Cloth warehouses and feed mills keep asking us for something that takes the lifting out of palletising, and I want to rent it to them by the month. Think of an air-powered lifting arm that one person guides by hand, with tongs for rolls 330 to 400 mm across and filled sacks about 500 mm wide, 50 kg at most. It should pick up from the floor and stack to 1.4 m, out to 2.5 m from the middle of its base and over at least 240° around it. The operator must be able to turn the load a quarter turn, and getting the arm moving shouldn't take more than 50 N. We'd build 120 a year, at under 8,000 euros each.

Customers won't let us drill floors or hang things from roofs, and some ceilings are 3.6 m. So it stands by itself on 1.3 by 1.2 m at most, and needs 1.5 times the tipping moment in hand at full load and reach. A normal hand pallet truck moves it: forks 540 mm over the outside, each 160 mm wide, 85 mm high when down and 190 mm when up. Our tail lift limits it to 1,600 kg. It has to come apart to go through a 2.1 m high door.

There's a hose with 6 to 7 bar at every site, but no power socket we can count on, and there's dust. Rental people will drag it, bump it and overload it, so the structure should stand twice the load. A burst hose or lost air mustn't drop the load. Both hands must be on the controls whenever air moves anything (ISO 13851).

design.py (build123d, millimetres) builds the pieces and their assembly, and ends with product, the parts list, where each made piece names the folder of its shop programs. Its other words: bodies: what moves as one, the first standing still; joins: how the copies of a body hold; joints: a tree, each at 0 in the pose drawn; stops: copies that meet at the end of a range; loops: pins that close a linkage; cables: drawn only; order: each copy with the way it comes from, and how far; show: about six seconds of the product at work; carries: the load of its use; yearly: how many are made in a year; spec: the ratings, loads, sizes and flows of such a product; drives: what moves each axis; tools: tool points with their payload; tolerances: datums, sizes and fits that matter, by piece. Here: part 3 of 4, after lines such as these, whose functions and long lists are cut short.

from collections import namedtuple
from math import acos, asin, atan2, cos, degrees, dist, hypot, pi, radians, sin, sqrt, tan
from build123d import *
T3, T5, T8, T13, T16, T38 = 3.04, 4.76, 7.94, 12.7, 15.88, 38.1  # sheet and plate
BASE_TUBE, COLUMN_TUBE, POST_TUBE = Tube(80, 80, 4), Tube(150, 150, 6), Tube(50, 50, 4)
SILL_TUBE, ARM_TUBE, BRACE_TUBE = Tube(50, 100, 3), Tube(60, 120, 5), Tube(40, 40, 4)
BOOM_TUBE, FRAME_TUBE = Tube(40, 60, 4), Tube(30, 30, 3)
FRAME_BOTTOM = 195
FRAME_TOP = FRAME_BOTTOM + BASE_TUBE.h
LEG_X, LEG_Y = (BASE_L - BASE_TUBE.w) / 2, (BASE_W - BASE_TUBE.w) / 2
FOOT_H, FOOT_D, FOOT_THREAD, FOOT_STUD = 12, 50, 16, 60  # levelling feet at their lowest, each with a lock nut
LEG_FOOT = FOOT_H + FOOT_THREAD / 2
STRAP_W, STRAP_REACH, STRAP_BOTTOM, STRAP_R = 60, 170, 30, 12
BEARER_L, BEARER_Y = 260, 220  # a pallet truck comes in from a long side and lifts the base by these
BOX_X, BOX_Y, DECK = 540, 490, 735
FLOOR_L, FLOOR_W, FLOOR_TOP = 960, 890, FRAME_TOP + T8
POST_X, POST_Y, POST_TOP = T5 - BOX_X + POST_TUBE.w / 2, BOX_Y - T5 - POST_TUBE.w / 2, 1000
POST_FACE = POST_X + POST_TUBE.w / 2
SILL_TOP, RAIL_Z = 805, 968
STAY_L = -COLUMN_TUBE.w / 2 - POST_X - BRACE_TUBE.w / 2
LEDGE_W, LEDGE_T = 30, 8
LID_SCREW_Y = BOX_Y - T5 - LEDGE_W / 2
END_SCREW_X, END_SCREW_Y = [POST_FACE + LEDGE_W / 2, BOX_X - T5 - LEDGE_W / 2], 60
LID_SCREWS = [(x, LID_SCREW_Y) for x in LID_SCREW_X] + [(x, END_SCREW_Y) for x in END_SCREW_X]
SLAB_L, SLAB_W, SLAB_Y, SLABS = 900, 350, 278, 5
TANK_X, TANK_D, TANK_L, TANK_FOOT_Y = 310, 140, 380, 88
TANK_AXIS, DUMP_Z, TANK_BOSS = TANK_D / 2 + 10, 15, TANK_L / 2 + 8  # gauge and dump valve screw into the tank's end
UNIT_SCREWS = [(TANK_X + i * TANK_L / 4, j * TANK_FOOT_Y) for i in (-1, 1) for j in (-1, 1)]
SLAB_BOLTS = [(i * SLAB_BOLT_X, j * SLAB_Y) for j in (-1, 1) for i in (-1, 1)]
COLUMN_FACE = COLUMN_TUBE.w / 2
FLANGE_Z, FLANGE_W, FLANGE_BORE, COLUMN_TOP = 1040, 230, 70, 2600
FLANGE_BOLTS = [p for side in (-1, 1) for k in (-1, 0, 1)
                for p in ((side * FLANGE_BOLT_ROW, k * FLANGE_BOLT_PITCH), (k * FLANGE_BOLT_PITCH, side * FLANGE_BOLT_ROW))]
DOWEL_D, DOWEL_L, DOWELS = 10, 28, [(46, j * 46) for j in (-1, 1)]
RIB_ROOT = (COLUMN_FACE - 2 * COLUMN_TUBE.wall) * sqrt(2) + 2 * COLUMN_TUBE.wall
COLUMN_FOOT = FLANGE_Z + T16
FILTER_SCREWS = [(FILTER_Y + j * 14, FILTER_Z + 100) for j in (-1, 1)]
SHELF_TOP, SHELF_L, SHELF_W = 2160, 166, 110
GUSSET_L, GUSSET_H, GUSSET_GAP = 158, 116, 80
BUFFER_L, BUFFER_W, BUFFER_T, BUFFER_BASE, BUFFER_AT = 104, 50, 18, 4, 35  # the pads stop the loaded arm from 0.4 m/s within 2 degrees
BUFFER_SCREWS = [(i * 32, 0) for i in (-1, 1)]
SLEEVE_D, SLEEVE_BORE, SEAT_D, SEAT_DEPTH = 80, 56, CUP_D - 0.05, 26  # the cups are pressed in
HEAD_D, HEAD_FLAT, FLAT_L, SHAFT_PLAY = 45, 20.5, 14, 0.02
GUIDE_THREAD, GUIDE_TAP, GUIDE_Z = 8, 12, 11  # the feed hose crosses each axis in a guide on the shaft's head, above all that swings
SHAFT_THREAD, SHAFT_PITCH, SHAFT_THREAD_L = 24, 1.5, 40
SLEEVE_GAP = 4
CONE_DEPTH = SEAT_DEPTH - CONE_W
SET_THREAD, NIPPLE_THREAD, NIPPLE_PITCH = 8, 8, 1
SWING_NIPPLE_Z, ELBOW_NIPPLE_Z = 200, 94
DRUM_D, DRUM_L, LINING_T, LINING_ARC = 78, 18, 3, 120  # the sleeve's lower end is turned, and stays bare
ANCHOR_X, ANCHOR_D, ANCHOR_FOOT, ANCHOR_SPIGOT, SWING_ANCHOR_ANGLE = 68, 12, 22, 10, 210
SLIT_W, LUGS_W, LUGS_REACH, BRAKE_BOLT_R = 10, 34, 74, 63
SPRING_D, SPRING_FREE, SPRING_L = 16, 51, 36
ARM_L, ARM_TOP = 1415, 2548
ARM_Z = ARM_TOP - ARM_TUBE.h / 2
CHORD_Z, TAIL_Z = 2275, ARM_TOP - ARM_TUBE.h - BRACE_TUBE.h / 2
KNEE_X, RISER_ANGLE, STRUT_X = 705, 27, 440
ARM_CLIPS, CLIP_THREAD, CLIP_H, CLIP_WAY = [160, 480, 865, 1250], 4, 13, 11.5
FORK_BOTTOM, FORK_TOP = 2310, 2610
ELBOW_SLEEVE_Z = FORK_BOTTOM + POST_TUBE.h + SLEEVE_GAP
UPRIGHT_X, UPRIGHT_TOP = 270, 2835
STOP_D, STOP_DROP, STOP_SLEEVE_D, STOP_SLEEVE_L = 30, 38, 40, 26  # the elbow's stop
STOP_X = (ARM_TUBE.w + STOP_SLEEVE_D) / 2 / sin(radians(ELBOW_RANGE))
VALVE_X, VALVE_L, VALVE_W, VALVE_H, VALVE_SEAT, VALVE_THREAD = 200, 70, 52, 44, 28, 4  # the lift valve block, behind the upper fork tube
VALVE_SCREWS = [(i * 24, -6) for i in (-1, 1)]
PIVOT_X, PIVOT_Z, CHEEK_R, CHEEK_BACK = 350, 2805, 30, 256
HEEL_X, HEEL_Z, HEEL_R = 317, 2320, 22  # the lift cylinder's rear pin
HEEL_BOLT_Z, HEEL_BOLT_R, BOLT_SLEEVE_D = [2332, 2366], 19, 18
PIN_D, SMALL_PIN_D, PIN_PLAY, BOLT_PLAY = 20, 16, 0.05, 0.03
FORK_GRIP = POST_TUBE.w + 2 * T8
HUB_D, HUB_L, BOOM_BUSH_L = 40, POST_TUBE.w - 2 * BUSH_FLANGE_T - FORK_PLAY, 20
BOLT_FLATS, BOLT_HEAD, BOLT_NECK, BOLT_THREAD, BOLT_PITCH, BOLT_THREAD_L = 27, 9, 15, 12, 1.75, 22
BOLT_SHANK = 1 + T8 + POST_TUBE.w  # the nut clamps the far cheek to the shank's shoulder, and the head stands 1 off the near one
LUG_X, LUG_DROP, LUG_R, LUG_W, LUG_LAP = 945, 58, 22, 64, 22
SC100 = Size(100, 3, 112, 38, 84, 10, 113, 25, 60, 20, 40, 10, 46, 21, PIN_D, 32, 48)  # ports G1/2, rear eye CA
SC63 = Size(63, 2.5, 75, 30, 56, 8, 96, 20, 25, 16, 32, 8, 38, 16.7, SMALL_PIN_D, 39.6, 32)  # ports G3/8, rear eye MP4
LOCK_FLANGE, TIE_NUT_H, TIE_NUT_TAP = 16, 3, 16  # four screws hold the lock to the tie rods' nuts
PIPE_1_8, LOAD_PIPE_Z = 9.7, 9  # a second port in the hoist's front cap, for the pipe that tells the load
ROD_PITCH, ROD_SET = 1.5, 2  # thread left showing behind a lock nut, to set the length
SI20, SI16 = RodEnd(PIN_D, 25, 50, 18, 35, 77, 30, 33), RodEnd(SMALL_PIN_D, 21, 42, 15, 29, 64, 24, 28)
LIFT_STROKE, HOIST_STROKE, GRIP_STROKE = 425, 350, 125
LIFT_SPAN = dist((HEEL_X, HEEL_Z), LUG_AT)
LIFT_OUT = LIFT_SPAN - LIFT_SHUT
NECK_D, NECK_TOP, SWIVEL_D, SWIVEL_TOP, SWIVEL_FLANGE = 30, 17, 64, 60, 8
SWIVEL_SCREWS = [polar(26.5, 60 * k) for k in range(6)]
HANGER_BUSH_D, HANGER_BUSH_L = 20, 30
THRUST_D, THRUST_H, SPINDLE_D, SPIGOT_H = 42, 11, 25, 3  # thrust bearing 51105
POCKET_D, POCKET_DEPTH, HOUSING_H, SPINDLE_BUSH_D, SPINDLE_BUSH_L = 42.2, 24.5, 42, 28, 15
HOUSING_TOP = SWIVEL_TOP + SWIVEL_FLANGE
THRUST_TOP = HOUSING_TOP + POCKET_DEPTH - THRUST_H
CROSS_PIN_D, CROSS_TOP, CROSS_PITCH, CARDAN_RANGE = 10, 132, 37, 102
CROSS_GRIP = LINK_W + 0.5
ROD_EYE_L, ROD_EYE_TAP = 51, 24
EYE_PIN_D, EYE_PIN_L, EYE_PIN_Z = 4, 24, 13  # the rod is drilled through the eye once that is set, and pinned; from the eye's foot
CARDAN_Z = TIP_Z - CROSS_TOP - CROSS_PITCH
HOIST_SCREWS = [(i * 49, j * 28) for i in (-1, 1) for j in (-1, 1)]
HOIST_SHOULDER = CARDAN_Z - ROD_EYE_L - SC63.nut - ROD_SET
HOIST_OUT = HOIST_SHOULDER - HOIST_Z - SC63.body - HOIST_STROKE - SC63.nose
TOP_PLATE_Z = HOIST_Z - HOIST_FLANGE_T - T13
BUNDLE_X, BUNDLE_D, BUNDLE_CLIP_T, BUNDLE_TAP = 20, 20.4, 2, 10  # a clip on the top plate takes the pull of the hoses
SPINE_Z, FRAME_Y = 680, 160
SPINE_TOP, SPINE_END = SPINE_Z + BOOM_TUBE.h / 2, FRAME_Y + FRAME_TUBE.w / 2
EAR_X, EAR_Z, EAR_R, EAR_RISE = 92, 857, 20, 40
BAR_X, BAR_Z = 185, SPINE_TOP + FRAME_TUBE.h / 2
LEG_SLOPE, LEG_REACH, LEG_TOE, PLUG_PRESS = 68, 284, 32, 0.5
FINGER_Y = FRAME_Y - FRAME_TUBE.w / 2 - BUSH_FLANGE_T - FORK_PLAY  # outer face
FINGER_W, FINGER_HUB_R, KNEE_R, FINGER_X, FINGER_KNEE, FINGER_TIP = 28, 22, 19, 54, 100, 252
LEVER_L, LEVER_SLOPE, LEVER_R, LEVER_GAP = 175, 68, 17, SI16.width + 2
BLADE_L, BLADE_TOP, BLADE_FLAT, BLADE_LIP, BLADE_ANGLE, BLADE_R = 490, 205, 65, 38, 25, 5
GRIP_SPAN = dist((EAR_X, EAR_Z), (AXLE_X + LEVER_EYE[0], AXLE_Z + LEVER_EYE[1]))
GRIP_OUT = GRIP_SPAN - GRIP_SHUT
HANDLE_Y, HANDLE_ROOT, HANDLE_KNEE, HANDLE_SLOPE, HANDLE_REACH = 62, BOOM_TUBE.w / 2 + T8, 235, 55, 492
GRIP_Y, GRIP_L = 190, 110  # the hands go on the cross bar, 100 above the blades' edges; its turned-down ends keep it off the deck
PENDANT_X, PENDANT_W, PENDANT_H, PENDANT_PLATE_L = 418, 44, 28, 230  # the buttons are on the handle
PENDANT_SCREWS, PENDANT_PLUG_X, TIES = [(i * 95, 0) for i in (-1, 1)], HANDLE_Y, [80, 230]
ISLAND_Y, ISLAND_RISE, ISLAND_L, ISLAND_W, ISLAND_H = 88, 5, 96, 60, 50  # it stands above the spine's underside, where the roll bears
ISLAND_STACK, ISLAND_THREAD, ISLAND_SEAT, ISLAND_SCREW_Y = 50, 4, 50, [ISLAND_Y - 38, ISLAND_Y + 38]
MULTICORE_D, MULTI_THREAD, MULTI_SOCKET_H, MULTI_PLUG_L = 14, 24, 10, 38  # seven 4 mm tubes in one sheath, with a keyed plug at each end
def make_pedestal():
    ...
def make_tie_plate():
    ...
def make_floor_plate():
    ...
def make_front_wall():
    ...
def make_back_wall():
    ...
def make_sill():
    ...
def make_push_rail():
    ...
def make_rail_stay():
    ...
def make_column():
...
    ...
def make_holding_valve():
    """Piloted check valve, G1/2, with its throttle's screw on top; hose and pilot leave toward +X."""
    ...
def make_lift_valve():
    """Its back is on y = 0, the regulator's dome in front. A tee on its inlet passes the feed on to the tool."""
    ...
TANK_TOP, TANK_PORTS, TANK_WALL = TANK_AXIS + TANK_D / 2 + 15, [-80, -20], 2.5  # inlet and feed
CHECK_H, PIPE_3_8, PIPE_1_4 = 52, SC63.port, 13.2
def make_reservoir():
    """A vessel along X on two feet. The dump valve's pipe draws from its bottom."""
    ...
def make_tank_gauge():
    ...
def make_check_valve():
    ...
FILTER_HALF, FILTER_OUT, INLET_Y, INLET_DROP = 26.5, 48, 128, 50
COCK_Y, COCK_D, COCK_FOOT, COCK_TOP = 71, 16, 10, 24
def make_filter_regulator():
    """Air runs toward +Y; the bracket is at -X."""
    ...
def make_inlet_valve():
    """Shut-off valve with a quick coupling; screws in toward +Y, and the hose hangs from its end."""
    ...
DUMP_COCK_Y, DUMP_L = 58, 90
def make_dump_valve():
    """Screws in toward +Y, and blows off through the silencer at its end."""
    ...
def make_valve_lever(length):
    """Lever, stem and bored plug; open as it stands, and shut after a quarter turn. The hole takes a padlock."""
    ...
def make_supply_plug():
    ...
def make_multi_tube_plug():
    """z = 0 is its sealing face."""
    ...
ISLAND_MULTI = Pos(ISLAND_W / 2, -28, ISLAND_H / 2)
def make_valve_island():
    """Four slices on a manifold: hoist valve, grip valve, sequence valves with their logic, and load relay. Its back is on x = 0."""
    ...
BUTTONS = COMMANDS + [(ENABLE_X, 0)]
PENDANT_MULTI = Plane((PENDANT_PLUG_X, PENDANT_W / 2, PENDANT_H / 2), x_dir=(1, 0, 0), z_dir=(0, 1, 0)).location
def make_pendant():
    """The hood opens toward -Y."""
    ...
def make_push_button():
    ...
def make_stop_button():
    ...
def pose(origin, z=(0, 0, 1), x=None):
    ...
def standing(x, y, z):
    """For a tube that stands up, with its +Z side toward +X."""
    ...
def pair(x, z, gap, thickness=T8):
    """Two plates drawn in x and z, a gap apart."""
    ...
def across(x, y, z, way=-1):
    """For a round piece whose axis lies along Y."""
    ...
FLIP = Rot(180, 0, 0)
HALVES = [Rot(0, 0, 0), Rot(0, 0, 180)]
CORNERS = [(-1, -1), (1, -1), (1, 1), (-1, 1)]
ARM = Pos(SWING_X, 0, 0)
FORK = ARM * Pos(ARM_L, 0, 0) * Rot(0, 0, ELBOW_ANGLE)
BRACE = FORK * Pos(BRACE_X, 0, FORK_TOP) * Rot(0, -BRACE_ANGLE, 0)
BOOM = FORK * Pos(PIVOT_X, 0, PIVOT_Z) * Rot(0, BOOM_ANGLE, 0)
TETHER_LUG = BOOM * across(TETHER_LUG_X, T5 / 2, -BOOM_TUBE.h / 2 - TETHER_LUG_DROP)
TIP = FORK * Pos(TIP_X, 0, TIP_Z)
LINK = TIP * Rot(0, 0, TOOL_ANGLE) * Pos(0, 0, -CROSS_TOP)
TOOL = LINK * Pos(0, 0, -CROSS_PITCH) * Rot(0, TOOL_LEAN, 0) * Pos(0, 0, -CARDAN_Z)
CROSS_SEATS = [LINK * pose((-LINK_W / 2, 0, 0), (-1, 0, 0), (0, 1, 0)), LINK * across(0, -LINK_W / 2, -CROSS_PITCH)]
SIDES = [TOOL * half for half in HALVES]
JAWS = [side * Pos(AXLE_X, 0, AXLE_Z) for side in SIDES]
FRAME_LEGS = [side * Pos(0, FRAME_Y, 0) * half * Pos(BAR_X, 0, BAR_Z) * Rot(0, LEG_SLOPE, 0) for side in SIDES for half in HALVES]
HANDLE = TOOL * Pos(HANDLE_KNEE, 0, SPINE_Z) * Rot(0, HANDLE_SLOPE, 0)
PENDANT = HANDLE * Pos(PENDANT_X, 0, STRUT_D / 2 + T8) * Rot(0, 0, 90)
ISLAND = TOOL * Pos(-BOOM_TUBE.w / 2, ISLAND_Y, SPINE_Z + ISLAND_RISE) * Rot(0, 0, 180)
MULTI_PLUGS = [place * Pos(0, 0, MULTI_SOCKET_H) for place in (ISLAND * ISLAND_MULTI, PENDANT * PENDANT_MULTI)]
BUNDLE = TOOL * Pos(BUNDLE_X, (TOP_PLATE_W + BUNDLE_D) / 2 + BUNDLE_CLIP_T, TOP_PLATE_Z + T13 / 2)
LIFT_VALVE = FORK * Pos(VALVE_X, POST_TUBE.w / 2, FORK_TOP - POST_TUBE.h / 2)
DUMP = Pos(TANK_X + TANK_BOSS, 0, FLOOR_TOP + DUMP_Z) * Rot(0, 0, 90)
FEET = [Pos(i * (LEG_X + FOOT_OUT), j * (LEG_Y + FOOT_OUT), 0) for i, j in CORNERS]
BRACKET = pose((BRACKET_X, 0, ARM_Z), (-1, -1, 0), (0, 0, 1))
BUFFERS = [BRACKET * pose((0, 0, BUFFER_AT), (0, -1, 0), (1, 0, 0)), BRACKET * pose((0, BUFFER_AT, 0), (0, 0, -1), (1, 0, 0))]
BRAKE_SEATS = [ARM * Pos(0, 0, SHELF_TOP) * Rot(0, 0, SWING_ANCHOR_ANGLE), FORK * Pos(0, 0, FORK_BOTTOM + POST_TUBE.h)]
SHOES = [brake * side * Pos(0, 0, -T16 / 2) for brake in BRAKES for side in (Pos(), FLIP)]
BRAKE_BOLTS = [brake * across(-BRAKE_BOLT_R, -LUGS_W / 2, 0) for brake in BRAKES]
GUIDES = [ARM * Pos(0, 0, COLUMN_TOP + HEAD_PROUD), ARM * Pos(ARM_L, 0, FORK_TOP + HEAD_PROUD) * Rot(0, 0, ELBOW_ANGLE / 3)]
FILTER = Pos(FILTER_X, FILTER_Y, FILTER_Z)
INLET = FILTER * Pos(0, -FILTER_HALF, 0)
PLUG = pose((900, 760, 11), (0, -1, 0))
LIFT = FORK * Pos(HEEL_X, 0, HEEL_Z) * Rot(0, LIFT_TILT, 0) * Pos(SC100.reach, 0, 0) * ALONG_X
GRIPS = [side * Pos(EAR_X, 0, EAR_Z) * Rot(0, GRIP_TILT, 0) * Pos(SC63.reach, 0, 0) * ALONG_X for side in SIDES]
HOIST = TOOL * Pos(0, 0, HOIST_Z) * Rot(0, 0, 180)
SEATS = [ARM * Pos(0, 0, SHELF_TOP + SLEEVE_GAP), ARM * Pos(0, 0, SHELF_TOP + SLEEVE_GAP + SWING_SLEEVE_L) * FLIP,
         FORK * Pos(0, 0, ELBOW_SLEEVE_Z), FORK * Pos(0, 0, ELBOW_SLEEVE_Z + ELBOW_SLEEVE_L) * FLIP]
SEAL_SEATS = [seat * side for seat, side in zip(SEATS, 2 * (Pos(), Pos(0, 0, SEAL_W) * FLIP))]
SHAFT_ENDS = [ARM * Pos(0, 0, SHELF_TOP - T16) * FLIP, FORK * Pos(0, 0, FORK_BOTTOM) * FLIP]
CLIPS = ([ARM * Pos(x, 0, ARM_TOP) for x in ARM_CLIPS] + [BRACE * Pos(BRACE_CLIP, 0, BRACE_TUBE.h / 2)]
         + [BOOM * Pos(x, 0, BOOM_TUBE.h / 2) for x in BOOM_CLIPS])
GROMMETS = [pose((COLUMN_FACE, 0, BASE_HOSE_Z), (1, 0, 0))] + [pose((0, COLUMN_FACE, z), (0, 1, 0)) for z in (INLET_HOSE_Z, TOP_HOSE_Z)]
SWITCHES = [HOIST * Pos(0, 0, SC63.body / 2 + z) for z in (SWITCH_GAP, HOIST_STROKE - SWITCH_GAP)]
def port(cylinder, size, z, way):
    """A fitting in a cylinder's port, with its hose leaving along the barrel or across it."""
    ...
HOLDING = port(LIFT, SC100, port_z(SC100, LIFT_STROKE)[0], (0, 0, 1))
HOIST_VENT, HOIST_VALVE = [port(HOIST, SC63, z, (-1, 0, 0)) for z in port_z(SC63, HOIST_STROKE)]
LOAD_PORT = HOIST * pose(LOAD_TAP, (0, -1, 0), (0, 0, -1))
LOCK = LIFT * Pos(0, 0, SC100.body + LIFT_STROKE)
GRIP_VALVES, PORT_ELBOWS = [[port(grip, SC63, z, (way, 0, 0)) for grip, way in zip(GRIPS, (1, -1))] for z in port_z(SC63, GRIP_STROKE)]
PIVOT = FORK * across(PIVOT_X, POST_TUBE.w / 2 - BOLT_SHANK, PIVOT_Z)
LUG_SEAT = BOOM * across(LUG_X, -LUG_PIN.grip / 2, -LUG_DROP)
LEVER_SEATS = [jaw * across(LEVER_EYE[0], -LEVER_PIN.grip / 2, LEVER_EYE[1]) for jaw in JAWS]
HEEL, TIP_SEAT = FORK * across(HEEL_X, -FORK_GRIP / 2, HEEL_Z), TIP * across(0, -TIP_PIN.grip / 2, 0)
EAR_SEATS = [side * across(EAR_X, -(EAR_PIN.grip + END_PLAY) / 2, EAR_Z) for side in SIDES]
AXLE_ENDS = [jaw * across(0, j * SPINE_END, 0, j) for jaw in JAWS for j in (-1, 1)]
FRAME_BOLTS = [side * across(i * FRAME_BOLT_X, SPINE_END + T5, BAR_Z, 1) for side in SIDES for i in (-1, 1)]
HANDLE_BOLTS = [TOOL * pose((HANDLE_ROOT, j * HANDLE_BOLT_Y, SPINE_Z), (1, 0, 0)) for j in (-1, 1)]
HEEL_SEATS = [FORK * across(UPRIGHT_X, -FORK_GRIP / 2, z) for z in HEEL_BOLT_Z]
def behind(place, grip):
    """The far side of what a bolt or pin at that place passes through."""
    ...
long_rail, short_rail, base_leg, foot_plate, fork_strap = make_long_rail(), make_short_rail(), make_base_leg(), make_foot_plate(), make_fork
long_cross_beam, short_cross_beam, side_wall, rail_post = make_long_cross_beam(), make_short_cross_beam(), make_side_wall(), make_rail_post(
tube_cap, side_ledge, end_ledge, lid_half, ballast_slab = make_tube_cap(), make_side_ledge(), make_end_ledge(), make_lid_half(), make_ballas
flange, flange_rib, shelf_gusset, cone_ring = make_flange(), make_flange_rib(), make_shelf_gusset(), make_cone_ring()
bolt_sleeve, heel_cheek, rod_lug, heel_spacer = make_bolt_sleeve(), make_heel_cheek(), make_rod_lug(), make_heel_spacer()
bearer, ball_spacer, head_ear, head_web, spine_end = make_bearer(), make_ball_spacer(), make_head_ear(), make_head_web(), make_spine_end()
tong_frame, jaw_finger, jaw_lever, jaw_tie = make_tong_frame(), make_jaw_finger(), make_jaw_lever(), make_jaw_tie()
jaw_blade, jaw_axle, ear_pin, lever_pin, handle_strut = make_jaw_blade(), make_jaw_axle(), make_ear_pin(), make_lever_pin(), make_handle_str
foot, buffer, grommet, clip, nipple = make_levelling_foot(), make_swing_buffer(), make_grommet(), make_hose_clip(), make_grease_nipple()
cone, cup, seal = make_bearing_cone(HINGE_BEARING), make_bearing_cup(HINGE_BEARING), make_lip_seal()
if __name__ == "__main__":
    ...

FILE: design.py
    shoe, lining, anchor, spring, brake_bolt = make_brake_shoe(), make_brake_lining(), make_brake_anchor(), make_brake_spring(), make_hex_bolt(8, 90)
    buffer_plate, guide, switch, multi_plug, cable_tie = make_swing_buffer_plate(), make_hose_guide(), make_end_switch(), make_multi_tube_plug(), make_cable_tie()
    foot_nut, cross_pin, small_clip = make_thin_nut(FOOT_THREAD), make_cross_pin(), make_e_clip(*SMALL_CLIP)
    jaw_bush, boom_bush, leg_plug, grip_plug = make_flanged_bush(10), make_flanged_bush(BOOM_BUSH_L), make_leg_plug(), make_grip_plug()
    port_elbow, grip_valve, button = make_port_fitting(13, LINE, PILOT), make_port_fitting(18, LINE, PILOT), make_push_button()
    grip_barrel, grip_rear, grip_front = make_barrel(SC63, GRIP_STROKE), make_eye_cap(SC63), make_front_cap(SC63, GRIP_STROKE)
    grip_rod, grip_eye, grip_ball = make_piston_rod(SC63, GRIP_STROKE), make_rod_end(SI16), make_rod_end_ball(SI16)
    nut, washer = {d: make_lock_nut(d) for d in LOCK_NUT}, {d: make_washer(d) for d in WASHER}
    thin_nut, pin_washer, e_clip = make_thin_nut(SC63.thread), make_washer(SMALL_PIN_D), make_e_clip()
    spine_sleeve, frame_sleeve, dowel = make_spine_sleeve(), make_frame_sleeve(), make_spring_pin(DOWEL_D, DOWEL_L)
    slab_bolt, flange_bolt, heel_bolt = make_hex_bolt(16, 230), make_hex_bolt(12, 50), make_hex_bolt(10, 80)
    frame_bolt, handle_bolt, lid_screw, clip_screw = make_hex_bolt(8, 50), make_hex_bolt(8, 60), make_button_screw(8, 16), make_button_screw(CLIP_THREAD, 20)
    unit_screw, hoist_screw, valve_screw, pendant_screw = make_cap_screw(8, 12), make_cap_screw(8, 20), make_cap_screw(VALVE_THREAD, 35), make_cap_screw(5, 35)
    swivel_screw, bracket_screw, island_screw, lock_screw = make_cap_screw(5, 20), make_cap_screw(5, 10), make_cap_screw(ISLAND_THREAD, 55), make_cap_screw(SC100.tie_d, 25)
    slab_top, rail_z, ledge_z = FLOOR_TOP + SLABS * T38, FRAME_BOTTOM + BASE_TUBE.h / 2, DECK - LEDGE_T / 2
    wall_z, rib = (DECK + FRAME_TOP) / 2, pose((RIB_ROOT, T8 / 2, T16), (0, -1, 0), (1, 0, 0))
    lift_rod, grip_rods = LIFT * Pos(0, 0, LIFT_OUT), [grip * Pos(0, 0, GRIP_OUT) for grip in GRIPS]
    lift_eye, grip_eyes = LIFT * Pos(0, 0, LIFT_SPAN - SC100.reach), [grip * Pos(0, 0, GRIP_SPAN - SC63.reach) for grip in GRIPS]

    assembly = Compound(children=[
        *[half * pose((0, -LEG_Y, rail_z), (0, -1, 0), (1, 0, 0)) * long_rail for half in HALVES],  # Long rail
        *[half * pose((LEG_X, 0, rail_z), (1, 0, 0), (0, 1, 0)) * short_rail for half in HALVES],  # Short rail
        *[standing(i * LEG_X, j * LEG_Y, LEG_FOOT + T16) * base_leg for i, j in CORNERS],  # Base leg
        *[Pos(i * LEG_X, j * LEG_Y, LEG_FOOT) * Rot(0, 0, 90 * k + 180) * foot_plate for k, (i, j) in enumerate(CORNERS)],  # Foot plate
        *[place * Pos(0, 0, FOOT_H) * foot_nut for place in FEET],  # Foot nut
        *[place * foot for place in FEET],  # Levelling foot
        *[pose((i * LEG_X, j * LEG_Y, STRAP_BOTTOM), x=way) * Pos(BASE_TUBE.w / 2, 0, 0) * fork_strap for i, j in CORNERS for way in ((-i, 0, 0), (0, -j, 0))],  # Fork strap
        *[half * Pos(COLUMN_FACE, 0, rail_z) * long_cross_beam for half in HALVES],  # Long cross beam
        *[half * Rot(0, 0, 90) * Pos(COLUMN_FACE, 0, rail_z) * short_cross_beam for half in HALVES],  # Short cross beam
        *[pose((i * BASE_TUBE.w / 2, j * BEARER_Y, FRAME_TOP - ARM_TUBE.h / 2), x=(i, 0, 0)) * bearer for i, j in CORNERS],  # Bearer
        standing(0, 0, FRAME_BOTTOM) * make_pedestal(),  # Pedestal-1
        Pos(0, 0, FRAME_BOTTOM - T8) * make_tie_plate(),  # Tie plate-1
        Pos(0, 0, FRAME_TOP) * make_floor_plate(),  # Floor plate-1
        *[place * side_wall for place in pair(0, wall_z, 2 * (BOX_Y - T5), T5)],  # Side wall
        pose((BOX_X - T5, 0, wall_z), (1, 0, 0), (0, 1, 0)) * make_front_wall(),  # Front wall-1
        pose((-BOX_X, 0, (SILL_TOP + FRAME_TOP) / 2), (1, 0, 0), (0, 1, 0)) * make_back_wall(),  # Back wall-1
        *[standing(POST_X, j * POST_Y, FRAME_TOP) * rail_post for j in (-1, 1)],  # Rail post
        *[Pos(POST_X, j * POST_Y, POST_TOP - T3) * tube_cap for j in (-1, 1)],  # Tube cap
        pose((POST_X, 0, SILL_TOP - SILL_TUBE.h / 2), x=(0, 1, 0)) * make_sill(),  # Sill-1
        pose((POST_X, 0, RAIL_Z), x=(0, 1, 0)) * make_push_rail(),  # Push rail-1
        Pos(-COLUMN_FACE - STAY_L, 0, RAIL_Z) * make_rail_stay(),  # Rail stay-1
        *[Pos(POST_FACE, j * LID_SCREW_Y, ledge_z) * side_ledge for j in (-1, 1)],  # Side ledge
        *[pose((x, 0, ledge_z), x=(0, 1, 0)) * end_ledge for x in END_SCREW_X],  # End ledge
        *[place * lid_half for place in (Pos(0, 0, DECK + T5) * FLIP, Pos(0, 0, DECK))],  # Lid half
        *[Pos(x, j * y, DECK + T5) * lid_screw for j in (-1, 1) for x, y in LID_SCREWS],  # Lid screw
        *[Pos(0, j * SLAB_Y, FLOOR_TOP + k * T38) * ballast_slab for k in range(SLABS) for j in (-1, 1)],  # Ballast slab
        *[Pos(x, y, slab_top) * washer[16] for x, y in SLAB_BOLTS],  # Washer M16
        *[Pos(x, y, slab_top + WASHER[16][2]) * slab_bolt for x, y in SLAB_BOLTS],  # Ballast bolt
        *[Pos(x, y, FRAME_TOP) * FLIP * nut[16] for x, y in SLAB_BOLTS],  # Lock nut M16
        Pos(TANK_X, 0, FLOOR_TOP) * make_reservoir(),  # Air reservoir-1
        Pos(TANK_X + TANK_PORTS[0], 0, FLOOR_TOP + TANK_TOP) * make_check_valve(),  # Check valve-1
        pose((TANK_X + TANK_BOSS, 0, FLOOR_TOP + TANK_AXIS), (1, 0, 0), (0, 1, 0)) * make_tank_gauge(),  # Tank gauge-1
        DUMP * make_dump_valve(),  # Dump valve-1
        DUMP * Pos(0, -DUMP_COCK_Y, 0) * Rot(0, 0, -90) * make_valve_lever(40),  # Dump valve lever-1

        *[Pos(x, y, FLOOR_TOP + 4) * unit_screw for x, y in UNIT_SCREWS],  # Unit screw with thread lock

        *[Pos(0, 0, FLANGE_Z) * side * Pos(0, 0, -T16) * flange for side in (Pos(), FLIP)],  # Flange
        *[Pos(0, 0, FLANGE_Z) * side * Rot(0, 0, 45 + 90 * k) * rib * flange_rib for side in (FLIP, Pos()) for k in range(4)],  # Flange rib
        *[Pos(x, y, FLANGE_Z - T16) * dowel for x, y in DOWELS],  # Dowel
        *[Pos(x, y, COLUMN_FOOT) * flange_bolt for x, y in FLANGE_BOLTS],  # Flange bolt
        *[Pos(x, y, FLANGE_Z - T16) * FLIP * nut[12] for x, y in FLANGE_BOLTS],  # Lock nut M12
        standing(0, 0, COLUMN_FOOT) * make_column(),  # Column-1
        Pos(0, 0, COLUMN_TOP - T16) * make_cap_plate(),  # Cap plate-1
        Pos(COLUMN_FACE, 0, SHELF_TOP - T16) * make_hinge_shelf(),  # Hinge shelf-1
        *[Pos(COLUMN_FACE, 0, SHELF_TOP - T16) * FLIP * place * shelf_gusset for place in pair(0, 0, GUSSET_GAP)],  # Shelf gusset
        BRACKET * make_buffer_bracket(),  # Buffer bracket-1
        *[place * buffer_plate for place in BUFFERS],  # Swing buffer plate
        *[place * Pos(0, 0, BUFFER_BASE) * buffer for place in BUFFERS],  # Swing buffer
        *[place * Pos(x, y, BUFFER_BASE) * unit_screw for place in BUFFERS for x, y in BUFFER_SCREWS],  # Unit screw with thread lock
        *[place * grommet for place in GROMMETS],  # Grommet
        FILTER * make_filter_regulator(),  # Filter regulator-1
        *[pose((COLUMN_FACE + 3, y, z), (1, 0, 0)) * bracket_screw for y, z in FILTER_SCREWS],  # Bracket screw
        INLET * make_inlet_valve(),  # Inlet valve-1
        INLET * Pos(0, -COCK_Y, 0) * make_valve_lever(87),  # Inlet valve lever-1
        PLUG * make_supply_plug(),  # Supply plug-1

        ARM * Pos(0, 0, SWING_SHOULDER) * make_swing_shaft(),  # Swing shaft-1
        FORK * Pos(0, 0, ELBOW_SHOULDER) * Rot(0, 0, 180) * make_elbow_shaft(),  # Elbow shaft-1
        ARM * pose((HEAD_FLAT + 25, 0, COLUMN_TOP - T16 / 2), (1, 0, 0)) * make_set_screw(25),  # Swing set screw with thread lock-1
        FORK * pose((-HEAD_FLAT - 12, 0, FORK_TOP - POST_TUBE.h / 2), (-1, 0, 0)) * make_set_screw(12),  # Elbow set screw with thread lock-1
        *[seat * Pos(0, 0, CONE_DEPTH) * cup for seat in SEATS],  # Bearing cup
        *[seat * Pos(0, 0, CONE_DEPTH) * cone for seat in SEATS],  # Bearing cone
        *[seat * seal for seat in SEAL_SEATS],  # Lip seal
        *[seat * Pos(0, 0, -SLEEVE_GAP) * cone_ring for seat in SEATS[::2]],  # Cone ring
        *[end * washer[24] for end in SHAFT_ENDS],  # Washer M24
        *[end * Pos(0, 0, WASHER[24][2]) * nut[24] for end in SHAFT_ENDS],  # Shaft nut
        *[place * guide for place in GUIDES],  # Hose guide
        *[seat * Pos(ANCHOR_X, 0, 0) * anchor for seat in BRAKE_SEATS],  # Brake anchor
        *[place * shoe for place in SHOES],  # Brake shoe
        *[place * Rot(0, 0, 90 - LINING_ARC / 2) * lining for place in SHOES],  # Brake lining
        *[place * brake_bolt for place in BRAKE_BOLTS],  # Brake bolt
        *[behind(place, LUGS_W) * spring for place in BRAKE_BOLTS],  # Brake spring
        *[behind(place, LUGS_W + SPRING_L) * washer[8] for place in BRAKE_BOLTS],  # Brake washer
        *[behind(place, LUGS_W + SPRING_L + WASHER[8][2]) * nut[8] for place in BRAKE_BOLTS],  # Brake nut

        SEATS[0] * make_swing_sleeve(),  # Swing sleeve-1
        ARM * Pos(ARM_L, 0, ELBOW_SLEEVE_Z) * make_elbow_sleeve(),  # Elbow sleeve-1
        *[ARM * across(x, SLEEVE_D / 2, z, 1) * nipple for x, z in ((0, SHELF_TOP + SLEEVE_GAP + SWING_NIPPLE_Z), (ARM_L, ELBOW_SLEEVE_Z + ELBOW_NIPPLE_Z))],  # Grease nipple
        ARM * Pos(0, 0, ARM_Z) * make_arm_tube(),  # Arm tube-1
        ARM * Pos(0, 0, CHORD_Z) * make_truss_chord(),  # Truss chord-1
        ARM * Pos(KNEE_X, 0, CHORD_Z) * Rot(0, -RISER_ANGLE, 0) * make_truss_riser(),  # Truss riser-1
        ARM * Pos(ARM_L, 0, TAIL_Z) * Rot(0, 0, 180) * make_truss_tail(),  # Truss tail-1
        ARM * standing(STRUT_X, 0, CHORD_Z + BRACE_TUBE.h / 2) * make_truss_strut(),  # Truss strut-1
        *[place * clip for place in CLIPS],  # Hose clip
        *[place * Pos(0, 0, CLIP_H) * clip_screw for place in CLIPS],  # Clip screw

        FORK * Pos(0, 0, FORK_TOP - POST_TUBE.h) * make_upper_eye(),  # Upper eye-1
        FORK * Pos(0, 0, FORK_BOTTOM) * make_lower_eye(),  # Lower eye-1
        FORK * Pos(0, 0, FORK_TOP - POST_TUBE.h / 2) * make_upper_fork_tube(),  # Upper fork tube-1
        FORK * Pos(0, 0, FORK_BOTTOM + POST_TUBE.h / 2) * make_lower_fork_tube(),  # Lower fork tube-1
        FORK * Pos(STOP_X, 0, FORK_TOP - POST_TUBE.h - STOP_DROP) * make_stop_pin(),  # Stop pin-1
        FORK * Pos(STOP_X, 0, FORK_TOP - POST_TUBE.h - STOP_DROP) * make_stop_sleeve(),  # Stop sleeve-1
        FORK * standing(UPRIGHT_X, 0, FORK_BOTTOM) * make_upright(),  # Upright-1
        *[FORK * Pos(UPRIGHT_X, 0, z) * tube_cap for z in (FORK_BOTTOM - T3, UPRIGHT_TOP)],  # Tube cap
        BRACE * make_fork_brace(),  # Fork brace-1
        FORK * pair(PIVOT_X, PIVOT_Z, POST_TUBE.w)[0] * make_boom_cheek(),  # Boom cheek-1
        FORK * pair(PIVOT_X, PIVOT_Z, POST_TUBE.w)[1] * make_far_boom_cheek(),  # Far boom cheek-1
        LIFT_VALVE * make_lift_valve(),  # Lift valve-1
        *[LIFT_VALVE * across(x, VALVE_SEAT, z, 1) * valve_screw for x, z in VALVE_SCREWS],  # Valve screw
        *[FORK * across(UPRIGHT_X, POST_TUBE.w / 2, z) * bolt_sleeve for z in HEEL_BOLT_Z],  # Bolt sleeve
        *[FORK * place * heel_cheek for place in pair(HEEL_X, HEEL_Z, POST_TUBE.w)],  # Heel cheek
        *[seat * heel_bolt for seat in HEEL_SEATS],  # Heel bolt
        *[behind(seat, FORK_GRIP) * nut[10] for seat in HEEL_SEATS],  # Lock nut M10
        *[FORK * across(HEEL_X, j * POST_TUBE.w / 2, HEEL_Z, -j) * heel_spacer for j in (-1, 1)],  # Heel spacer
        HEEL * make_heel_pin(),  # Heel pin-1
        behind(HEEL, HEEL_PIN.grip + WASHER_AT) * pin_washer,  # Pin washer-1
        behind(HEEL, HEEL_PIN.grip + END_PLAY + CLIP_WASHER) * e_clip,  # E-clip-1

        BOOM * make_boom_tube(),  # Boom tube-1
        BOOM * across(0, HUB_L / 2, 0) * make_boom_hub(),  # Boom hub-1
        *[BOOM * across(0, j * HUB_L / 2, 0, j) * boom_bush for j in (-1, 1)],  # Boom bush
        *[BOOM * place * rod_lug for place in pair(LUG_X, -LUG_DROP, BOOM_TUBE.w)],  # Rod lug
        *[BOOM * across(LUG_X, j * BOOM_TUBE.w / 2, -LUG_DROP, -j) * ball_spacer for j in (-1, 1)],  # Ball spacer
        TETHER_LUG * make_tether_lug(),  # Tether lug-1
        PIVOT * make_boom_bolt(),  # Boom bolt-1
        behind(PIVOT, BOLT_SHANK + T8) * washer[BOLT_THREAD],  # Washer M12-1
        behind(PIVOT, BOLT_SHANK + T8 + WASHER[BOLT_THREAD][2]) * nut[BOLT_THREAD],  # Lock nut M12-13
        LUG_SEAT * make_lug_pin(),  # Lug pin-1
        behind(LUG_SEAT, LUG_PIN.grip + WASHER_AT) * pin_washer,  # Pin washer-2
        behind(LUG_SEAT, LUG_PIN.grip + END_PLAY + CLIP_WASHER) * e_clip,  # E-clip-2

        LIFT * make_barrel(SC100, LIFT_STROKE),  # Lift barrel-1
        LIFT * make_eye_cap(SC100),  # Lift rear cap-1
        LIFT * make_lift_front_cap(),  # Lift front cap-1
        LOCK * make_rod_lock(),  # Lift rod lock-1
        *[LOCK * Pos(x, y, LOCK_FLANGE) * lock_screw for x, y in tie_points(SC100)],  # Rod lock screw
        lift_rod * make_piston_rod(SC100, LIFT_STROKE),  # Lift rod-1
        lift_eye * Pos(0, 0, -SI20.reach - SC100.nut) * make_thin_nut(SC100.thread),  # Lift rod nut-1
        lift_eye * make_rod_end(SI20),  # Lift rod end-1
        lift_eye * make_rod_end_ball(SI20),  # Lift rod end ball-1
        HOLDING * make_holding_valve(),  # Holding valve-1
        port(LIFT, SC100, port_z(SC100, LIFT_STROKE)[1], (0, 0, 1)) * make_silencer(SC100.port, 24),  # Silencer-1

        TIP_SEAT * make_tip_pin(),  # Tip pin-1
        behind(TIP_SEAT, TIP_PIN.grip + END_PLAY) * e_clip,  # E-clip-3
        TIP * make_hanger(),  # Hanger-1
        TIP * across(0, HANGER_BUSH_L / 2, 0) * make_hanger_bush(),  # Hanger bush-1
        TIP * Pos(0, 0, -HOUSING_TOP) * make_swivel_housing(),  # Swivel housing-1
        *[TIP * Pos(x, y, -SWIVEL_TOP) * swivel_screw for x, y in SWIVEL_SCREWS],  # Swivel screw with thread lock
        TIP * Pos(0, 0, -THRUST_TOP - THRUST_H - 1 - SPINDLE_BUSH_L) * make_spindle_bush(),  # Spindle bush-1
        TIP * Pos(0, 0, -THRUST_TOP - THRUST_H) * make_thrust_housing_washer(),  # Thrust bearing housing washer-1
        TIP * Pos(0, 0, -THRUST_TOP - THRUST_H) * make_thrust_shaft_washer(),  # Thrust bearing shaft washer-1
        LINK * Pos(0, 0, CROSS_TOP - THRUST_TOP) * make_swivel_spindle(),  # Swivel spindle-1
        LINK * make_cross_link(),  # Cross link-1
        *[seat * cross_pin for seat in CROSS_SEATS],  # Cross pin
        *[behind(seat, CROSS_GRIP) * small_clip for seat in CROSS_SEATS],  # Cross pin clip
        TOOL * Pos(0, 0, CARDAN_Z) * Rot(0, 0, 90) * make_rod_eye(),  # Rod eye-1
        TOOL * Pos(0, 0, HOIST_SHOULDER + ROD_SET) * thin_nut,  # Rod nut-1
        TOOL * across(0, EYE_PIN_L / 2, CARDAN_Z - ROD_EYE_L + EYE_PIN_Z) * make_spring_pin(EYE_PIN_D, EYE_PIN_L),  # Eye pin-1

        HOIST * make_barrel(SC63, HOIST_STROKE),  # Hoist barrel-1
        HOIST * make_flange_cap(SC63),  # Hoist rear cap-1
        HOIST * make_hoist_front_cap(),  # Hoist front cap-1
        HOIST * Pos(0, 0, HOIST_OUT) * make_hoist_rod(),  # Hoist rod-1
        *[place * switch for place in SWITCHES],  # Hoist end switch
        *[HOIST * Pos(x, y, 0) * hoist_screw for x, y in HOIST_SCREWS],  # Hoist screw with thread lock
        HOIST_VALVE * make_port_fitting(18, LINE, PILOT),  # Hoist holding valve-1
        LOAD_PORT * make_load_port_union(),  # Load port union-1
        HOIST_VENT * make_silencer(SC63.port, 19),  # Hoist silencer-1

        TOOL * Pos(0, 0, TOP_PLATE_Z) * make_top_plate(),  # Top plate-1
        TOOL * standing(0, 0, SPINE_TOP) * make_head_post(),  # Head post-1
        *[side * across(0, -BRACE_TUBE.w / 2 - T8, EAR_Z) * Rot(0, 180, 0) * head_ear for side in SIDES],  # Head ear
        *[side * pose((-T8 / 2, BRACE_TUBE.w / 2, SPINE_TOP), (1, 0, 0), (0, 1, 0)) * head_web for side in SIDES],  # Head web
        TOOL * pose((0, 0, SPINE_Z), x=(0, 1, 0)) * make_spine(),  # Spine-1
        *[behind(place, T8) * spine_sleeve for place in HANDLE_BOLTS],  # Spine sleeve
        *[side * across(0, SPINE_END + T5, BAR_Z) * spine_end for side in SIDES],  # Spine end
        *[side * Pos(0, FRAME_Y, BAR_Z) * tong_frame for side in SIDES],  # Tong frame
        *[behind(place, T5) * frame_sleeve for place in FRAME_BOLTS],  # Frame sleeve
        *[place * pose((LEG_REACH + LEG_TOE, 0, 0), (1, 0, 0), (0, 1, 0)) * leg_plug for place in FRAME_LEGS],  # Leg plug
        *[place * frame_bolt for place in FRAME_BOLTS],  # Frame bolt
        *[behind(place, T5 + FRAME_TUBE.w) * nut[8] for place in FRAME_BOLTS],  # Lock nut M8
        ISLAND * make_valve_island(),  # Valve island-1
        *[ISLAND * pose((ISLAND_SEAT, y - ISLAND_Y, 0), (1, 0, 0)) * island_screw for y in ISLAND_SCREW_Y],  # Island screw
        BUNDLE * make_bundle_clip(),  # Bundle clip-1
        BUNDLE * across(-BUNDLE_X, -BUNDLE_D / 2, 0, 1) * bracket_screw,  # Bracket screw-3

        *[jaw * across(0, 0, 0) * jaw_axle for jaw in JAWS],  # Jaw axle
        *[end * Pos(0, 0, WASHER_AT) * pin_washer for end in AXLE_ENDS],  # Pin washer
        *[end * Pos(0, 0, END_PLAY + CLIP_WASHER) * e_clip for end in AXLE_ENDS],  # E-clip
        *[jaw * place * jaw_finger for jaw in JAWS for place in pair(0, 0, 2 * (FINGER_Y - T8))],  # Jaw finger
        *[jaw * place * jaw_lever for jaw in JAWS for place in pair(0, 0, LEVER_GAP)],  # Jaw lever
        *[jaw * across(FINGER_X, 0, -FINGER_KNEE) * jaw_tie for jaw in JAWS],  # Jaw tie
        *[jaw * pose((FINGER_X - FINGER_W / 2, 0, -BLADE_TOP), (-1, 0, 0), (0, 0, -1)) * jaw_blade for jaw in JAWS],  # Jaw blade
        *[jaw * across(0, j * y, 0, j) * jaw_bush for jaw in JAWS for j in (-1, 1) for y in (FINGER_Y, LEVER_GAP / 2 + T8)],  # Jaw bush
        *[grip * grip_barrel for grip in GRIPS],  # Grip barrel
        *[grip * grip_rear for grip in GRIPS],  # Grip rear cap
        *[grip * grip_front for grip in GRIPS],  # Grip front cap
        *[rod * grip_rod for rod in grip_rods],  # Grip rod
        *[eye * Pos(0, 0, -SI16.reach - SC63.nut) * thin_nut for eye in grip_eyes],  # Rod nut
        *[eye * grip_eye for eye in grip_eyes],  # Grip rod end
        *[eye * grip_ball for eye in grip_eyes],  # Grip rod end ball
        *[place * grip_valve for place in GRIP_VALVES],  # Grip holding valve
        *[place * port_elbow for place in PORT_ELBOWS],  # Port elbow
        *[seat * ear_pin for seat in EAR_SEATS],  # Ear pin
        *[behind(seat, EAR_PIN.grip + END_PLAY) * e_clip for seat in EAR_SEATS],  # E-clip
        *[seat * lever_pin for seat in LEVER_SEATS],  # Lever pin
        *[behind(seat, LEVER_PIN.grip + END_PLAY) * e_clip for seat in LEVER_SEATS],  # E-clip

        TOOL * pose((BOOM_TUBE.w / 2, 0, SPINE_Z), (1, 0, 0), (0, 1, 0)) * make_handle_plate(),  # Handle plate-1
        *[TOOL * Pos(HANDLE_ROOT, j * HANDLE_Y, SPINE_Z) * handle_strut for j in (-1, 1)],  # Handle strut
        HANDLE * Pos(HANDLE_REACH, 0, 0) * make_handlebar(),  # Handlebar-1
        *[HANDLE * pose((HANDLE_REACH + GRIP_L, j * GRIP_Y, 0), (1, 0, 0)) * grip_plug for j in (-1, 1)],  # Grip plug
        *[place * handle_bolt for place in HANDLE_BOLTS],  # Handle bolt
        *[behind(place, T8 + BOOM_TUBE.w) * nut[8] for place in HANDLE_BOLTS],  # Lock nut M8
        PENDANT * Pos(0, 0, -T8) * make_pendant_plate(),  # Pendant plate-1
        PENDANT * make_pendant(),  # Pendant-1
        *[PENDANT * Pos(x, y, PENDANT_H) * button for x, y in BUTTONS],  # Push button
        PENDANT * Pos(0, 0, PENDANT_H) * make_stop_button(),  # Stop button-1
        *[PENDANT * Pos(x, y, PENDANT_H) * pendant_screw for x, y in PENDANT_SCREWS],  # Pendant screw
        *[place * multi_plug for place in MULTI_PLUGS],  # Multi-tube plug
        *[HANDLE * pose((x, HANDLE_Y, 0), (1, 0, 0), (0, 0, 1)) * cable_tie for x in TIES],  # Cable tie
    ])


# ================================================================ the product
def at(place, x=0, y=0, z=0):
    return list((place * Pos(x, y, z)).position)


def way(place, x=0, y=0, z=0):
    return list((place * Pos(x, y, z)).position - place.position)


def n(name, *numbers):
    """Copies by name: n("Flange") is the first, n("Flange", 2) the second, n("Dowel", 1, 2) a run."""
    return [f"{name}-{k}" for k in range(numbers[0], numbers[-1] + 1)] if numbers else [f"{name}-1"]


def firsts(*names):
    return [f"{name}-1" for name in names]


YELLOW, WHITE, DARK, BLACK = "#f5a80a paint", "#ecebee paint", "#45464a paint", "blackened steel"
STEEL, ALLOY, RUBBER, ALUMINIUM = "mild steel S235", "alloy steel 42CrMo4", "black rubber", "aluminium"


def made(finish, material, *names):
    return {name: {"folder": name.lower().replace(" ", "_"), "material": material, "finish": finish} for name in names}


def thread(male, d, pitch, start, end):
    return {"male": male, "d": d, "pitch": pitch, "from": list(start), "to": list(end)}


def unit(name, finish, material, grams, *threads, **more):
    return {"bought": name, "finish": finish, "material": material, "grams": grams, **({"threads": list(threads)} if threads else {}), **more}


PIPE_PITCH = {SC100.port: 1.814, PIPE_3_8: 1.337, PIPE_1_4: 1.337, PIPE_1_8: 0.907}


def cylinder_parts(title, name, size, stroke, caps, grams):
    ports = [thread(False, size.port, PIPE_PITCH[size.port], (0, size.cap / 2, z), (0, size.cap / 2 - 12, z)) for z in port_z(size, stroke)]
    shoulder = shoulder_z(size, stroke)
    rod = thread(True, size.thread, ROD_PITCH, (0, 0, shoulder), (0, 0, shoulder + size.thread_l - 2))
    return {f"{title} barrel": unit(name, ALUMINIUM, ALUMINIUM, grams[0]), f"{title} rear cap": unit(name, caps, ALUMINIUM, grams[1], ports[0]),
            f"{title} front cap": unit(name, caps, ALUMINIUM, grams[2], ports[1]), f"{title} rod": unit(name, "chrome", "steel", grams[3], rod)}


def rod_end_parts(title, size, grams):
    name = f"spherical rod end SI{size.bore} M{size.bore}x1.5"
    socket = thread(False, size.bore, ROD_PITCH, (0, 0, -size.reach), (0, 0, size.depth - size.reach))
    return {f"{title} rod end": unit(name, "zinc steel", "steel", grams[0], socket), f"{title} rod end ball": unit(name, "steel", "steel", grams[1])}


def fitting(name, finish, grams, pipe, length):
    return unit(name, finish, "brass", grams, thread(True, pipe, PIPE_PITCH[pipe], (0, 0, 0), (0, 0, -length)))


def multi_thread(place):
    return thread(True, MULTI_THREAD, 1.5, at(place), at(place, z=MULTI_SOCKET_H))


LIFT_UNIT = "air cylinder SC100x425 with rear eye and 6 kN rod lock, bore 100, stroke 425"
HOIST_UNIT = "air cylinder SC63x350, magnetic, with rear flange and gauge port, bore 63, stroke 350"
BUFFER_UNIT = "buffer pad 104 x 50 x 22, polyurethane 80 Shore A bonded to a steel plate"
DUMP_UNIT = "lockable ball valve G3/8 with silencer"
PENDANT_UNIT = "pneumatic two-hand control pendant, type IIIA, seven guarded buttons and stop"
PIECES = {
    **made(YELLOW, STEEL, "Long rail", "Short rail", "Base leg", "Foot plate", "Fork strap", "Long cross beam", "Short cross beam", "Bearer", "Pedestal", "Floor plate",
           "Tie plate", "Side wall", "Front wall", "Back wall", "Rail post", "Tube cap", "Sill", "Push rail", "Rail stay", "Side ledge", "End ledge", "Lid half",
           "Flange", "Flange rib", "Column", "Cap plate", "Hinge shelf", "Shelf gusset", "Buffer bracket", "Brake anchor", "Brake shoe",
           "Swing sleeve", "Elbow sleeve", "Arm tube", "Truss chord",
           "Truss riser", "Truss tail", "Truss strut", "Upper eye", "Lower eye", "Upper fork tube", "Lower fork tube", "Stop pin", "Upright", "Fork brace",
           "Boom cheek", "Far boom cheek", "Bolt sleeve", "Heel cheek", "Heel spacer", "Boom tube", "Boom hub", "Rod lug", "Ball spacer", "Tether lug",
           "Handle plate", "Handle strut", "Handlebar", "Pendant plate"),
    **made(DARK, STEEL, "Ballast slab", "Top plate", "Head post", "Head ear", "Head web", "Spine", "Spine sleeve", "Spine end"),
    **made(WHITE, "structural steel S355", "Tong frame"),
    **made(WHITE, STEEL, "Frame sleeve", "Jaw finger", "Jaw lever", "Jaw tie", "Jaw blade"),
    **made(YELLOW, "steel C45", "Hanger", "Swivel housing"),
    **made("zinc steel", "steel C45", "Cone ring", "Cross link", "Rod eye"),
    **made("zinc steel", ALLOY, "Swivel spindle", "Jaw axle"),
    **made(BLACK, ALLOY, "Swing shaft", "Elbow shaft", "Heel pin", "Tip pin", "Ear pin", "Boom bolt", "Lug pin", "Lever pin"),
    **made("#d99a1c plastic", "TPU", "Stop sleeve"),

    **{name: {"bought": standard, "finish": BLACK} for name, standard in {
        "Lid screw": "ISO7380 M8x16", "Flange bolt": "ISO4017 M12x50", "Heel bolt": "ISO4017 M10x80", "Clip screw": "ISO7380 M4x20",
        "Swivel screw with thread lock": "ISO4762 M5x20", "Hoist screw with thread lock": "ISO4762 M8x20", "Unit screw with thread lock": "ISO4762 M8x12",
        "Bracket screw": "ISO4762 M5x10", "Island screw": "ISO4762 M4x55", "Swing set screw with thread lock": "ISO4026 M8x25", "Elbow set screw with thread lock": "ISO4026 M8x12", "Shaft nut": "ISO10511 M24x1.5",
        "Washer M24": "ISO7089 M24", "Lock nut M12": "ISO7040 M12", "Lock nut M10": "ISO7040 M10", "E-clip": "DIN6799 12",
        "Cross pin clip": "DIN6799 8", "Valve screw": "ISO4762 M4x35", "Pendant screw": "ISO4762 M5x35", "Rod lock screw": "ISO4762 M10x25"}.items()},
    **{name: {"bought": standard} for name, standard in {
        "Ballast bolt": "ISO4017 M16x230", "Frame bolt": "ISO4017 M8x50", "Handle bolt": "ISO4017 M8x60", "Lock nut M16": "ISO7040 M16",
        "Lock nut M8": "ISO7040 M8", "Washer M16": "ISO7089 M16", "Pin washer": "ISO7089 M16", "Washer M12": "ISO7089 M12",
        "Foot nut": "ISO4035 M16", "Lift rod nut": "ISO4035 M20x1.5", "Rod nut": "ISO4035 M16x1.5",
        "Brake bolt": "ISO4017 M8x90", "Brake washer": "ISO7089 M8", "Brake nut": "ISO7040 M8"}.items()},
    "Levelling foot": unit("levelling foot M16x60, 50 pad", "zinc steel", "steel", 170, thread(True, FOOT_THREAD, 2, (0, 0, FOOT_H), (0, 0, FOOT_H + FOOT_STUD))),
    "Bearing cup": unit("tapered roller bearing 32007, 35 x 62 x 18", "steel", "steel", 80),
    "Bearing cone": unit("tapered roller bearing 32007, 35 x 62 x 18", "steel", "steel", 145),
    "Boom bush": unit("flanged self-lubricating bronze bush 20 x 24 x 20", "bronze", "phosphor bronze", 26),
    "Cross pin": unit("grooved clevis pin 10 x 30", "zinc steel", "steel", 21),
    "Dowel": unit("slotted spring pin ISO 8752, 10 x 28", BLACK, "spring steel", 11),
    "Eye pin": unit("slotted spring pin ISO 8752, 4 x 24", BLACK, "spring steel", 1.5),
    "Brake lining": unit("brake lining 16 x 3, rubber-bound", "#3b342e rubber", "rubber NBR", 8),
    "Brake spring": unit(f"die spring ISO 10243, {SPRING_D} x {SPRING_FREE} free, 26.4 N/mm", "#2d5aa0 paint", "spring steel", 24),
    "Lip seal": unit("radial shaft seal 45 x 62 x 7", RUBBER, "rubber NBR", 14),
    "Grease nipple": unit("grease nipple DIN 71412 M8x1", "zinc steel", "steel", 5, thread(True, NIPPLE_THREAD, NIPPLE_PITCH, (0, 0, 0), (0, 0, -6))),
    "Swing buffer": unit(BUFFER_UNIT, "#5a1410 rubber", "TPU", 104),
    "Swing buffer plate": unit(BUFFER_UNIT, "zinc steel", "steel", 159),
    "Thrust bearing housing washer": unit("thrust ball bearing 51105, 25 x 42 x 11", "steel", "steel", 22),
    "Thrust bearing shaft washer": unit("thrust ball bearing 51105, 25 x 42 x 11", "steel", "steel", 36),
    "Spindle bush": unit("wrapped bronze bush 25 x 28 x 15", "bronze", "phosphor bronze", 15),
    "Hanger bush": unit("sintered bronze bush 16 x 20 x 30", "bronze", "sintered bronze", 24),
    "Jaw bush": unit("flanged sintered bronze bush 20 x 24 x 10", "bronze", "sintered bronze", 13),
    "Grommet": unit("rubber grommet for a 32 hole in a 6 wall", RUBBER, "rubber EPDM", 6),
    "Hose clip": unit("twin hose clip, 10 mm", "black plastic", "PA6", 6),
    "Hose guide": unit("swivelling hose guide M8, 12 eye", BLACK, "steel", 14, thread(True, GUIDE_THREAD, 1.25, (0, 0, 0), (0, 0, -10))),
    "Bundle clip": unit("rubber-lined P-clip DIN 3016, 20 x 12", RUBBER, "steel", 12),
    "Cable tie": unit("cable tie 4.8 x 160", "black plastic", "PA6", 1, flexible=True),
    "Leg plug": unit("rubber tube plug 30 x 30", "white rubber", "rubber EPDM", 10),
    "Grip plug": unit("rubber tube plug 25", RUBBER, "rubber EPDM", 8),
    **cylinder_parts("Lift", LIFT_UNIT, SC100, LIFT_STROKE, "#c9cdd0 paint", (2280, 1700, 900, 2900)),
    "Lift rod lock": unit(LIFT_UNIT, "#3c545e paint", "steel", 2100),
    **cylinder_parts("Hoist", HOIST_UNIT, SC63, HOIST_STROKE, "#26272a paint", (1150, 750, 330, 1250)),
    "Hoist end switch": unit("pneumatic cylinder switch, 3/2, in a tie-rod clip", "#26272a plastic", "PA6", 25),
    **cylinder_parts("Grip", "air cylinder SC63x125 with rear eye, bore 63, stroke 125", SC63, GRIP_STROKE, "#26272a paint", (460, 640, 330, 700)),
    **rod_end_parts("Lift", SI20, (310, 70)), **rod_end_parts("Grip", SI16, (170, 40)),
    "Port elbow": fitting("push-in elbow with throttle, G3/8 to 6 mm, with a 4 mm branch", "#3a3d44 plastic", 30, PIPE_3_8, 8),
    "Grip holding valve": fitting("piloted check valve G3/8 to 6 mm, with throttle and manual release", "#3a3d44 plastic", 70, PIPE_3_8, 8),
    "Hoist holding valve": fitting("piloted check valve G3/8 to 6 mm, with throttle and manual release", "#3a3d44 plastic", 70, PIPE_3_8, 8),
    "Load port union": fitting("cutting-ring elbow G1/8 to 4 mm pipe, with break valve", "nickel", 35, PIPE_1_8, 7),
    "Holding valve": fitting("piloted check valve G1/2 to 10 mm, with throttle and manual release", "#6d7076 paint", 170, SC100.port, 10),
    "Silencer": fitting("silencer G1/2 with throttle", "#d8d2cc plastic", 45, SC100.port, 10),
    "Hoist silencer": fitting("silencer G3/8 with throttle", "#3a3d44 plastic", 28, PIPE_3_8, 10),
    "Lift valve": unit("balancer valve block G1/4: piloted regulator, spring-centred selector with two throttles, guard valve", "#b8bcc0 paint", ALUMINIUM, 600),
    "Air reservoir": unit("air reservoir 5 l, 10 bar, with relief valve and bottom drain", "#2d5aa0 paint", "steel", 3700,
                          thread(False, PIPE_3_8, 1.337, (TANK_PORTS[0], 0, TANK_TOP), (TANK_PORTS[0], 0, TANK_TOP - 13)),
                          *[thread(False, pipe, 1.337, (TANK_BOSS, 0, z), (TANK_BOSS - 13, 0, z)) for pipe, z in ((PIPE_1_4, TANK_AXIS), (PIPE_3_8, DUMP_Z))]),
    "Check valve": fitting("check valve G3/8 to 10 mm", "nickel", 60, PIPE_3_8, 10),
    "Tank gauge": fitting("pressure gauge 50, 0 to 1 MPa, G1/4 at the back", "nickel", 90, PIPE_1_4, 10),
    "Dump valve": unit(DUMP_UNIT, "nickel", "brass", 260, thread(True, PIPE_3_8, 1.337, (0, 0, 0), (0, 10, 0))),
    "Dump valve lever": unit(DUMP_UNIT, "red paint", "brass", 60),
    "Filter regulator": unit("air filter regulator G3/8 with gauge and bracket", "#b8bcc0 paint", ALUMINIUM, 520,
                             thread(False, PIPE_3_8, 1.337, (0, -FILTER_HALF, 0), (0, 13 - FILTER_HALF, 0))),
    "Inlet valve": unit("shut-off valve G3/8 with quick coupling", "nickel", "brass", 350, thread(True, PIPE_3_8, 1.337, (0, 0, 0), (0, 10, 0))),
    "Inlet valve lever": unit("shut-off valve G3/8 with quick coupling", "nickel", "brass", 70),
    "Supply plug": unit("air hose plug, 12 mm", "nickel", "brass", 70),
    "Valve island": unit("valve island: 5/3 spring-centred closed-centre valve, 3/2 valve with regulator, three sequence valves, logic, biased relay",
                         "#6f8aa0 paint", ALUMINIUM, 1200, multi_thread(ISLAND_MULTI)),
    "Multi-tube plug": unit("keyed multi-tube connector, 7 x 4 mm", "#2a2b2e plastic", "PA6", 30, thread(False, MULTI_THREAD, 1.5, (0, 0, -8), (0, 0, 0))),
    "Pendant": unit(PENDANT_UNIT, "#f5a80a plastic", "PA6", 720, multi_thread(PENDANT_MULTI)),
    "Push button": unit(PENDANT_UNIT, "#2f8a45 plastic", "PA6", 4),
    "Stop button": unit(PENDANT_UNIT, "red plastic", "PA6", 14),
}
for name, size in (("Swing shaft", SWING_SHAFT), ("Elbow shaft", ELBOW_SHAFT)):
    PIECES[name]["threads"] = [thread(True, SHAFT_THREAD, SHAFT_PITCH, (0, 0, -size.shank), (0, 0, -size.shank - SHAFT_THREAD_L))]
PIECES["Lift front cap"]["threads"] += [thread(False, SC100.tie_d, 1.5, (x, y, z), (x, y, z - TIE_NUT_TAP)) for x, y, z in TIE_NUTS]
PIECES["Hoist front cap"]["threads"].append(thread(False, PIPE_1_8, PIPE_PITCH[PIPE_1_8], LOAD_TAP, Vector(LOAD_TAP) + Vector(0, 9, 0)))
PIECES["Boom bolt"]["threads"] = [thread(True, BOLT_THREAD, BOLT_PITCH, (0, 0, BOLT_ROOT), (0, 0, BOLT_TIP))]
PIECES["Rod eye"]["threads"] = [thread(False, SC63.thread, ROD_PITCH, (0, 0, -ROD_EYE_L), (0, 0, ROD_EYE_TAP - ROD_EYE_L))]


def joined(kind, copy, *others):
    return [[copy, other, kind] for other in others]


def jaw_plates(k):
    return n("Jaw finger", 2 * k - 1, 2 * k) + n("Jaw lever", 2 * k - 1, 2 * k)


RAILS = ["Long rail-1", "Short rail-1", "Long rail-2", "Short rail-2"]  # anticlockwise from the first corner
JOINS = [  # all welds are MAG fillets or butts
    *[[RAILS[k], RAILS[k - 1], "weld"] for k in range(4)],
    *[join for k in range(4) for join in joined("weld", f"Base leg-{k + 1}", RAILS[k], RAILS[k - 1], f"Foot plate-{k + 1}", *n("Fork strap", 2 * k + 1, 2 * k + 2))],
    *[join for k, rail in enumerate((0, 3, 0, 1, 2, 1, 2, 3)) for join in joined("weld", f"Fork strap-{k + 1}", RAILS[rail], f"Foot plate-{k // 2 + 1}")],
    *joined("weld", "Long cross beam-1", "Short rail-1", "Pedestal-1"), *joined("weld", "Long cross beam-2", "Short rail-2", "Pedestal-1"),
    *joined("weld", "Short cross beam-1", "Long rail-2", "Pedestal-1"), *joined("weld", "Short cross beam-2", "Long rail-1", "Pedestal-1"),
    *[join for k, beam in enumerate((2, 2, 1, 1), 1) for join in joined("weld", f"Bearer-{k}", f"Short cross beam-{beam}", "Floor plate-1")],
    *joined("weld", "Tie plate-1", "Pedestal-1", *n("Long cross beam", 1, 2), *n("Short cross beam", 1, 2)),
    *joined("weld", "Floor plate-1", *RAILS, *n("Long cross beam", 1, 2), *n("Short cross beam", 1, 2)),
    *joined("weld", "Floor plate-1", "Pedestal-1"),  # all round, in place of the cross beams' top seams, which it covers
    *[join for k in (1, 2) for join in joined("weld", f"Rail post-{k}", "Short rail-2", "Back wall-1", "Sill-1", "Push rail-1", f"Tube cap-{k}", f"Side wall-{k}")],
    *[join for k in (1, 2) for join in joined("weld", f"Side wall-{k}", f"Long rail-{k}", "Front wall-1", f"Side ledge-{k}")],
    *joined("weld", "Front wall-1", "Short rail-1", "End ledge-2"), *joined("weld", "Back wall-1", "Short rail-2", "Sill-1", *n("Side wall", 1, 2)), *joined("weld", "Sill-1", "End ledge-1"),
    *joined("weld", "Rail stay-1", "Push rail-1", "Pedestal-1"),
    *joined("weld", "Pedestal-1", "Flange-1", *n("Flange rib", 1, 4)), *joined("weld", "Flange-1", *n("Flange rib", 1, 4)),
    *joined("weld", "Column-1", "Flange-2", *n("Flange rib", 5, 8), "Cap plate-1", "Hinge shelf-1", *n("Shelf gusset", 1, 2), "Buffer bracket-1"),
    *joined("weld", "Flange-2", *n("Flange rib", 5, 8)), *joined("weld", "Hinge shelf-1", *n("Shelf gusset", 1, 2), "Brake anchor-1"),
    *[[f"Brake shoe-{k}", f"Brake lining-{k}", "glue"] for k in range(1, 5)], *[[f"Swing buffer plate-{k}", f"Swing buffer-{k}", "glue"] for k in (1, 2)],
    *[join for flange in n("Flange", 1, 2) for join in joined("press", flange, *n("Dowel", 1, 2))],
    *joined("snap", "Pedestal-1", "Grommet-1"), *joined("snap", "Column-1", *n("Grommet", 2, 3)),
    *joined("weld", "Arm tube-1", *firsts("Swing sleeve", "Elbow sleeve", "Truss strut", "Truss tail")),
    *joined("weld", "Truss chord-1", *firsts("Swing sleeve", "Truss strut", "Truss riser")), *joined("weld", "Truss tail-1", *firsts("Truss riser", "Elbow sleeve")),
    *joined("press", "Swing sleeve-1", *n("Bearing cup", 1, 2), *n("Lip seal", 1, 2)), *joined("press", "Elbow sleeve-1", *n("Bearing cup", 3, 4), *n("Lip seal", 3, 4)),
    *joined("weld", "Upper fork tube-1", *firsts("Upper eye", "Stop pin", "Fork brace")), *joined("weld", "Lower fork tube-1", "Lower eye-1", "Brake anchor-2"),
    *joined("weld", "Upright-1", *firsts("Upper fork tube", "Lower fork tube", "Fork brace", "Boom cheek", "Far boom cheek"), *n("Tube cap", 3, 4), *n("Bolt sleeve", 1, 2)),
    *[[f"{plate}-{k}", f"{spacer}-{k}", "weld"] for plate, spacer in (("Heel cheek", "Heel spacer"), ("Rod lug", "Ball spacer")) for k in (1, 2)],
    *joined("glue", "Stop pin-1", "Stop sleeve-1"),
    *joined("weld", "Boom tube-1", "Boom hub-1", "Tether lug-1", *n("Rod lug", 1, 2)), *joined("press", "Boom hub-1", *n("Boom bush", 1, 2)),
    *joined("clamp", "Hoist barrel-1", *n("Hoist end switch", 1, 2)),
    *joined("press", "Hanger-1", "Hanger bush-1"), *joined("press", "Swivel housing-1", "Spindle bush-1"), *joined("press", "Rod eye-1", "Eye pin-1"),
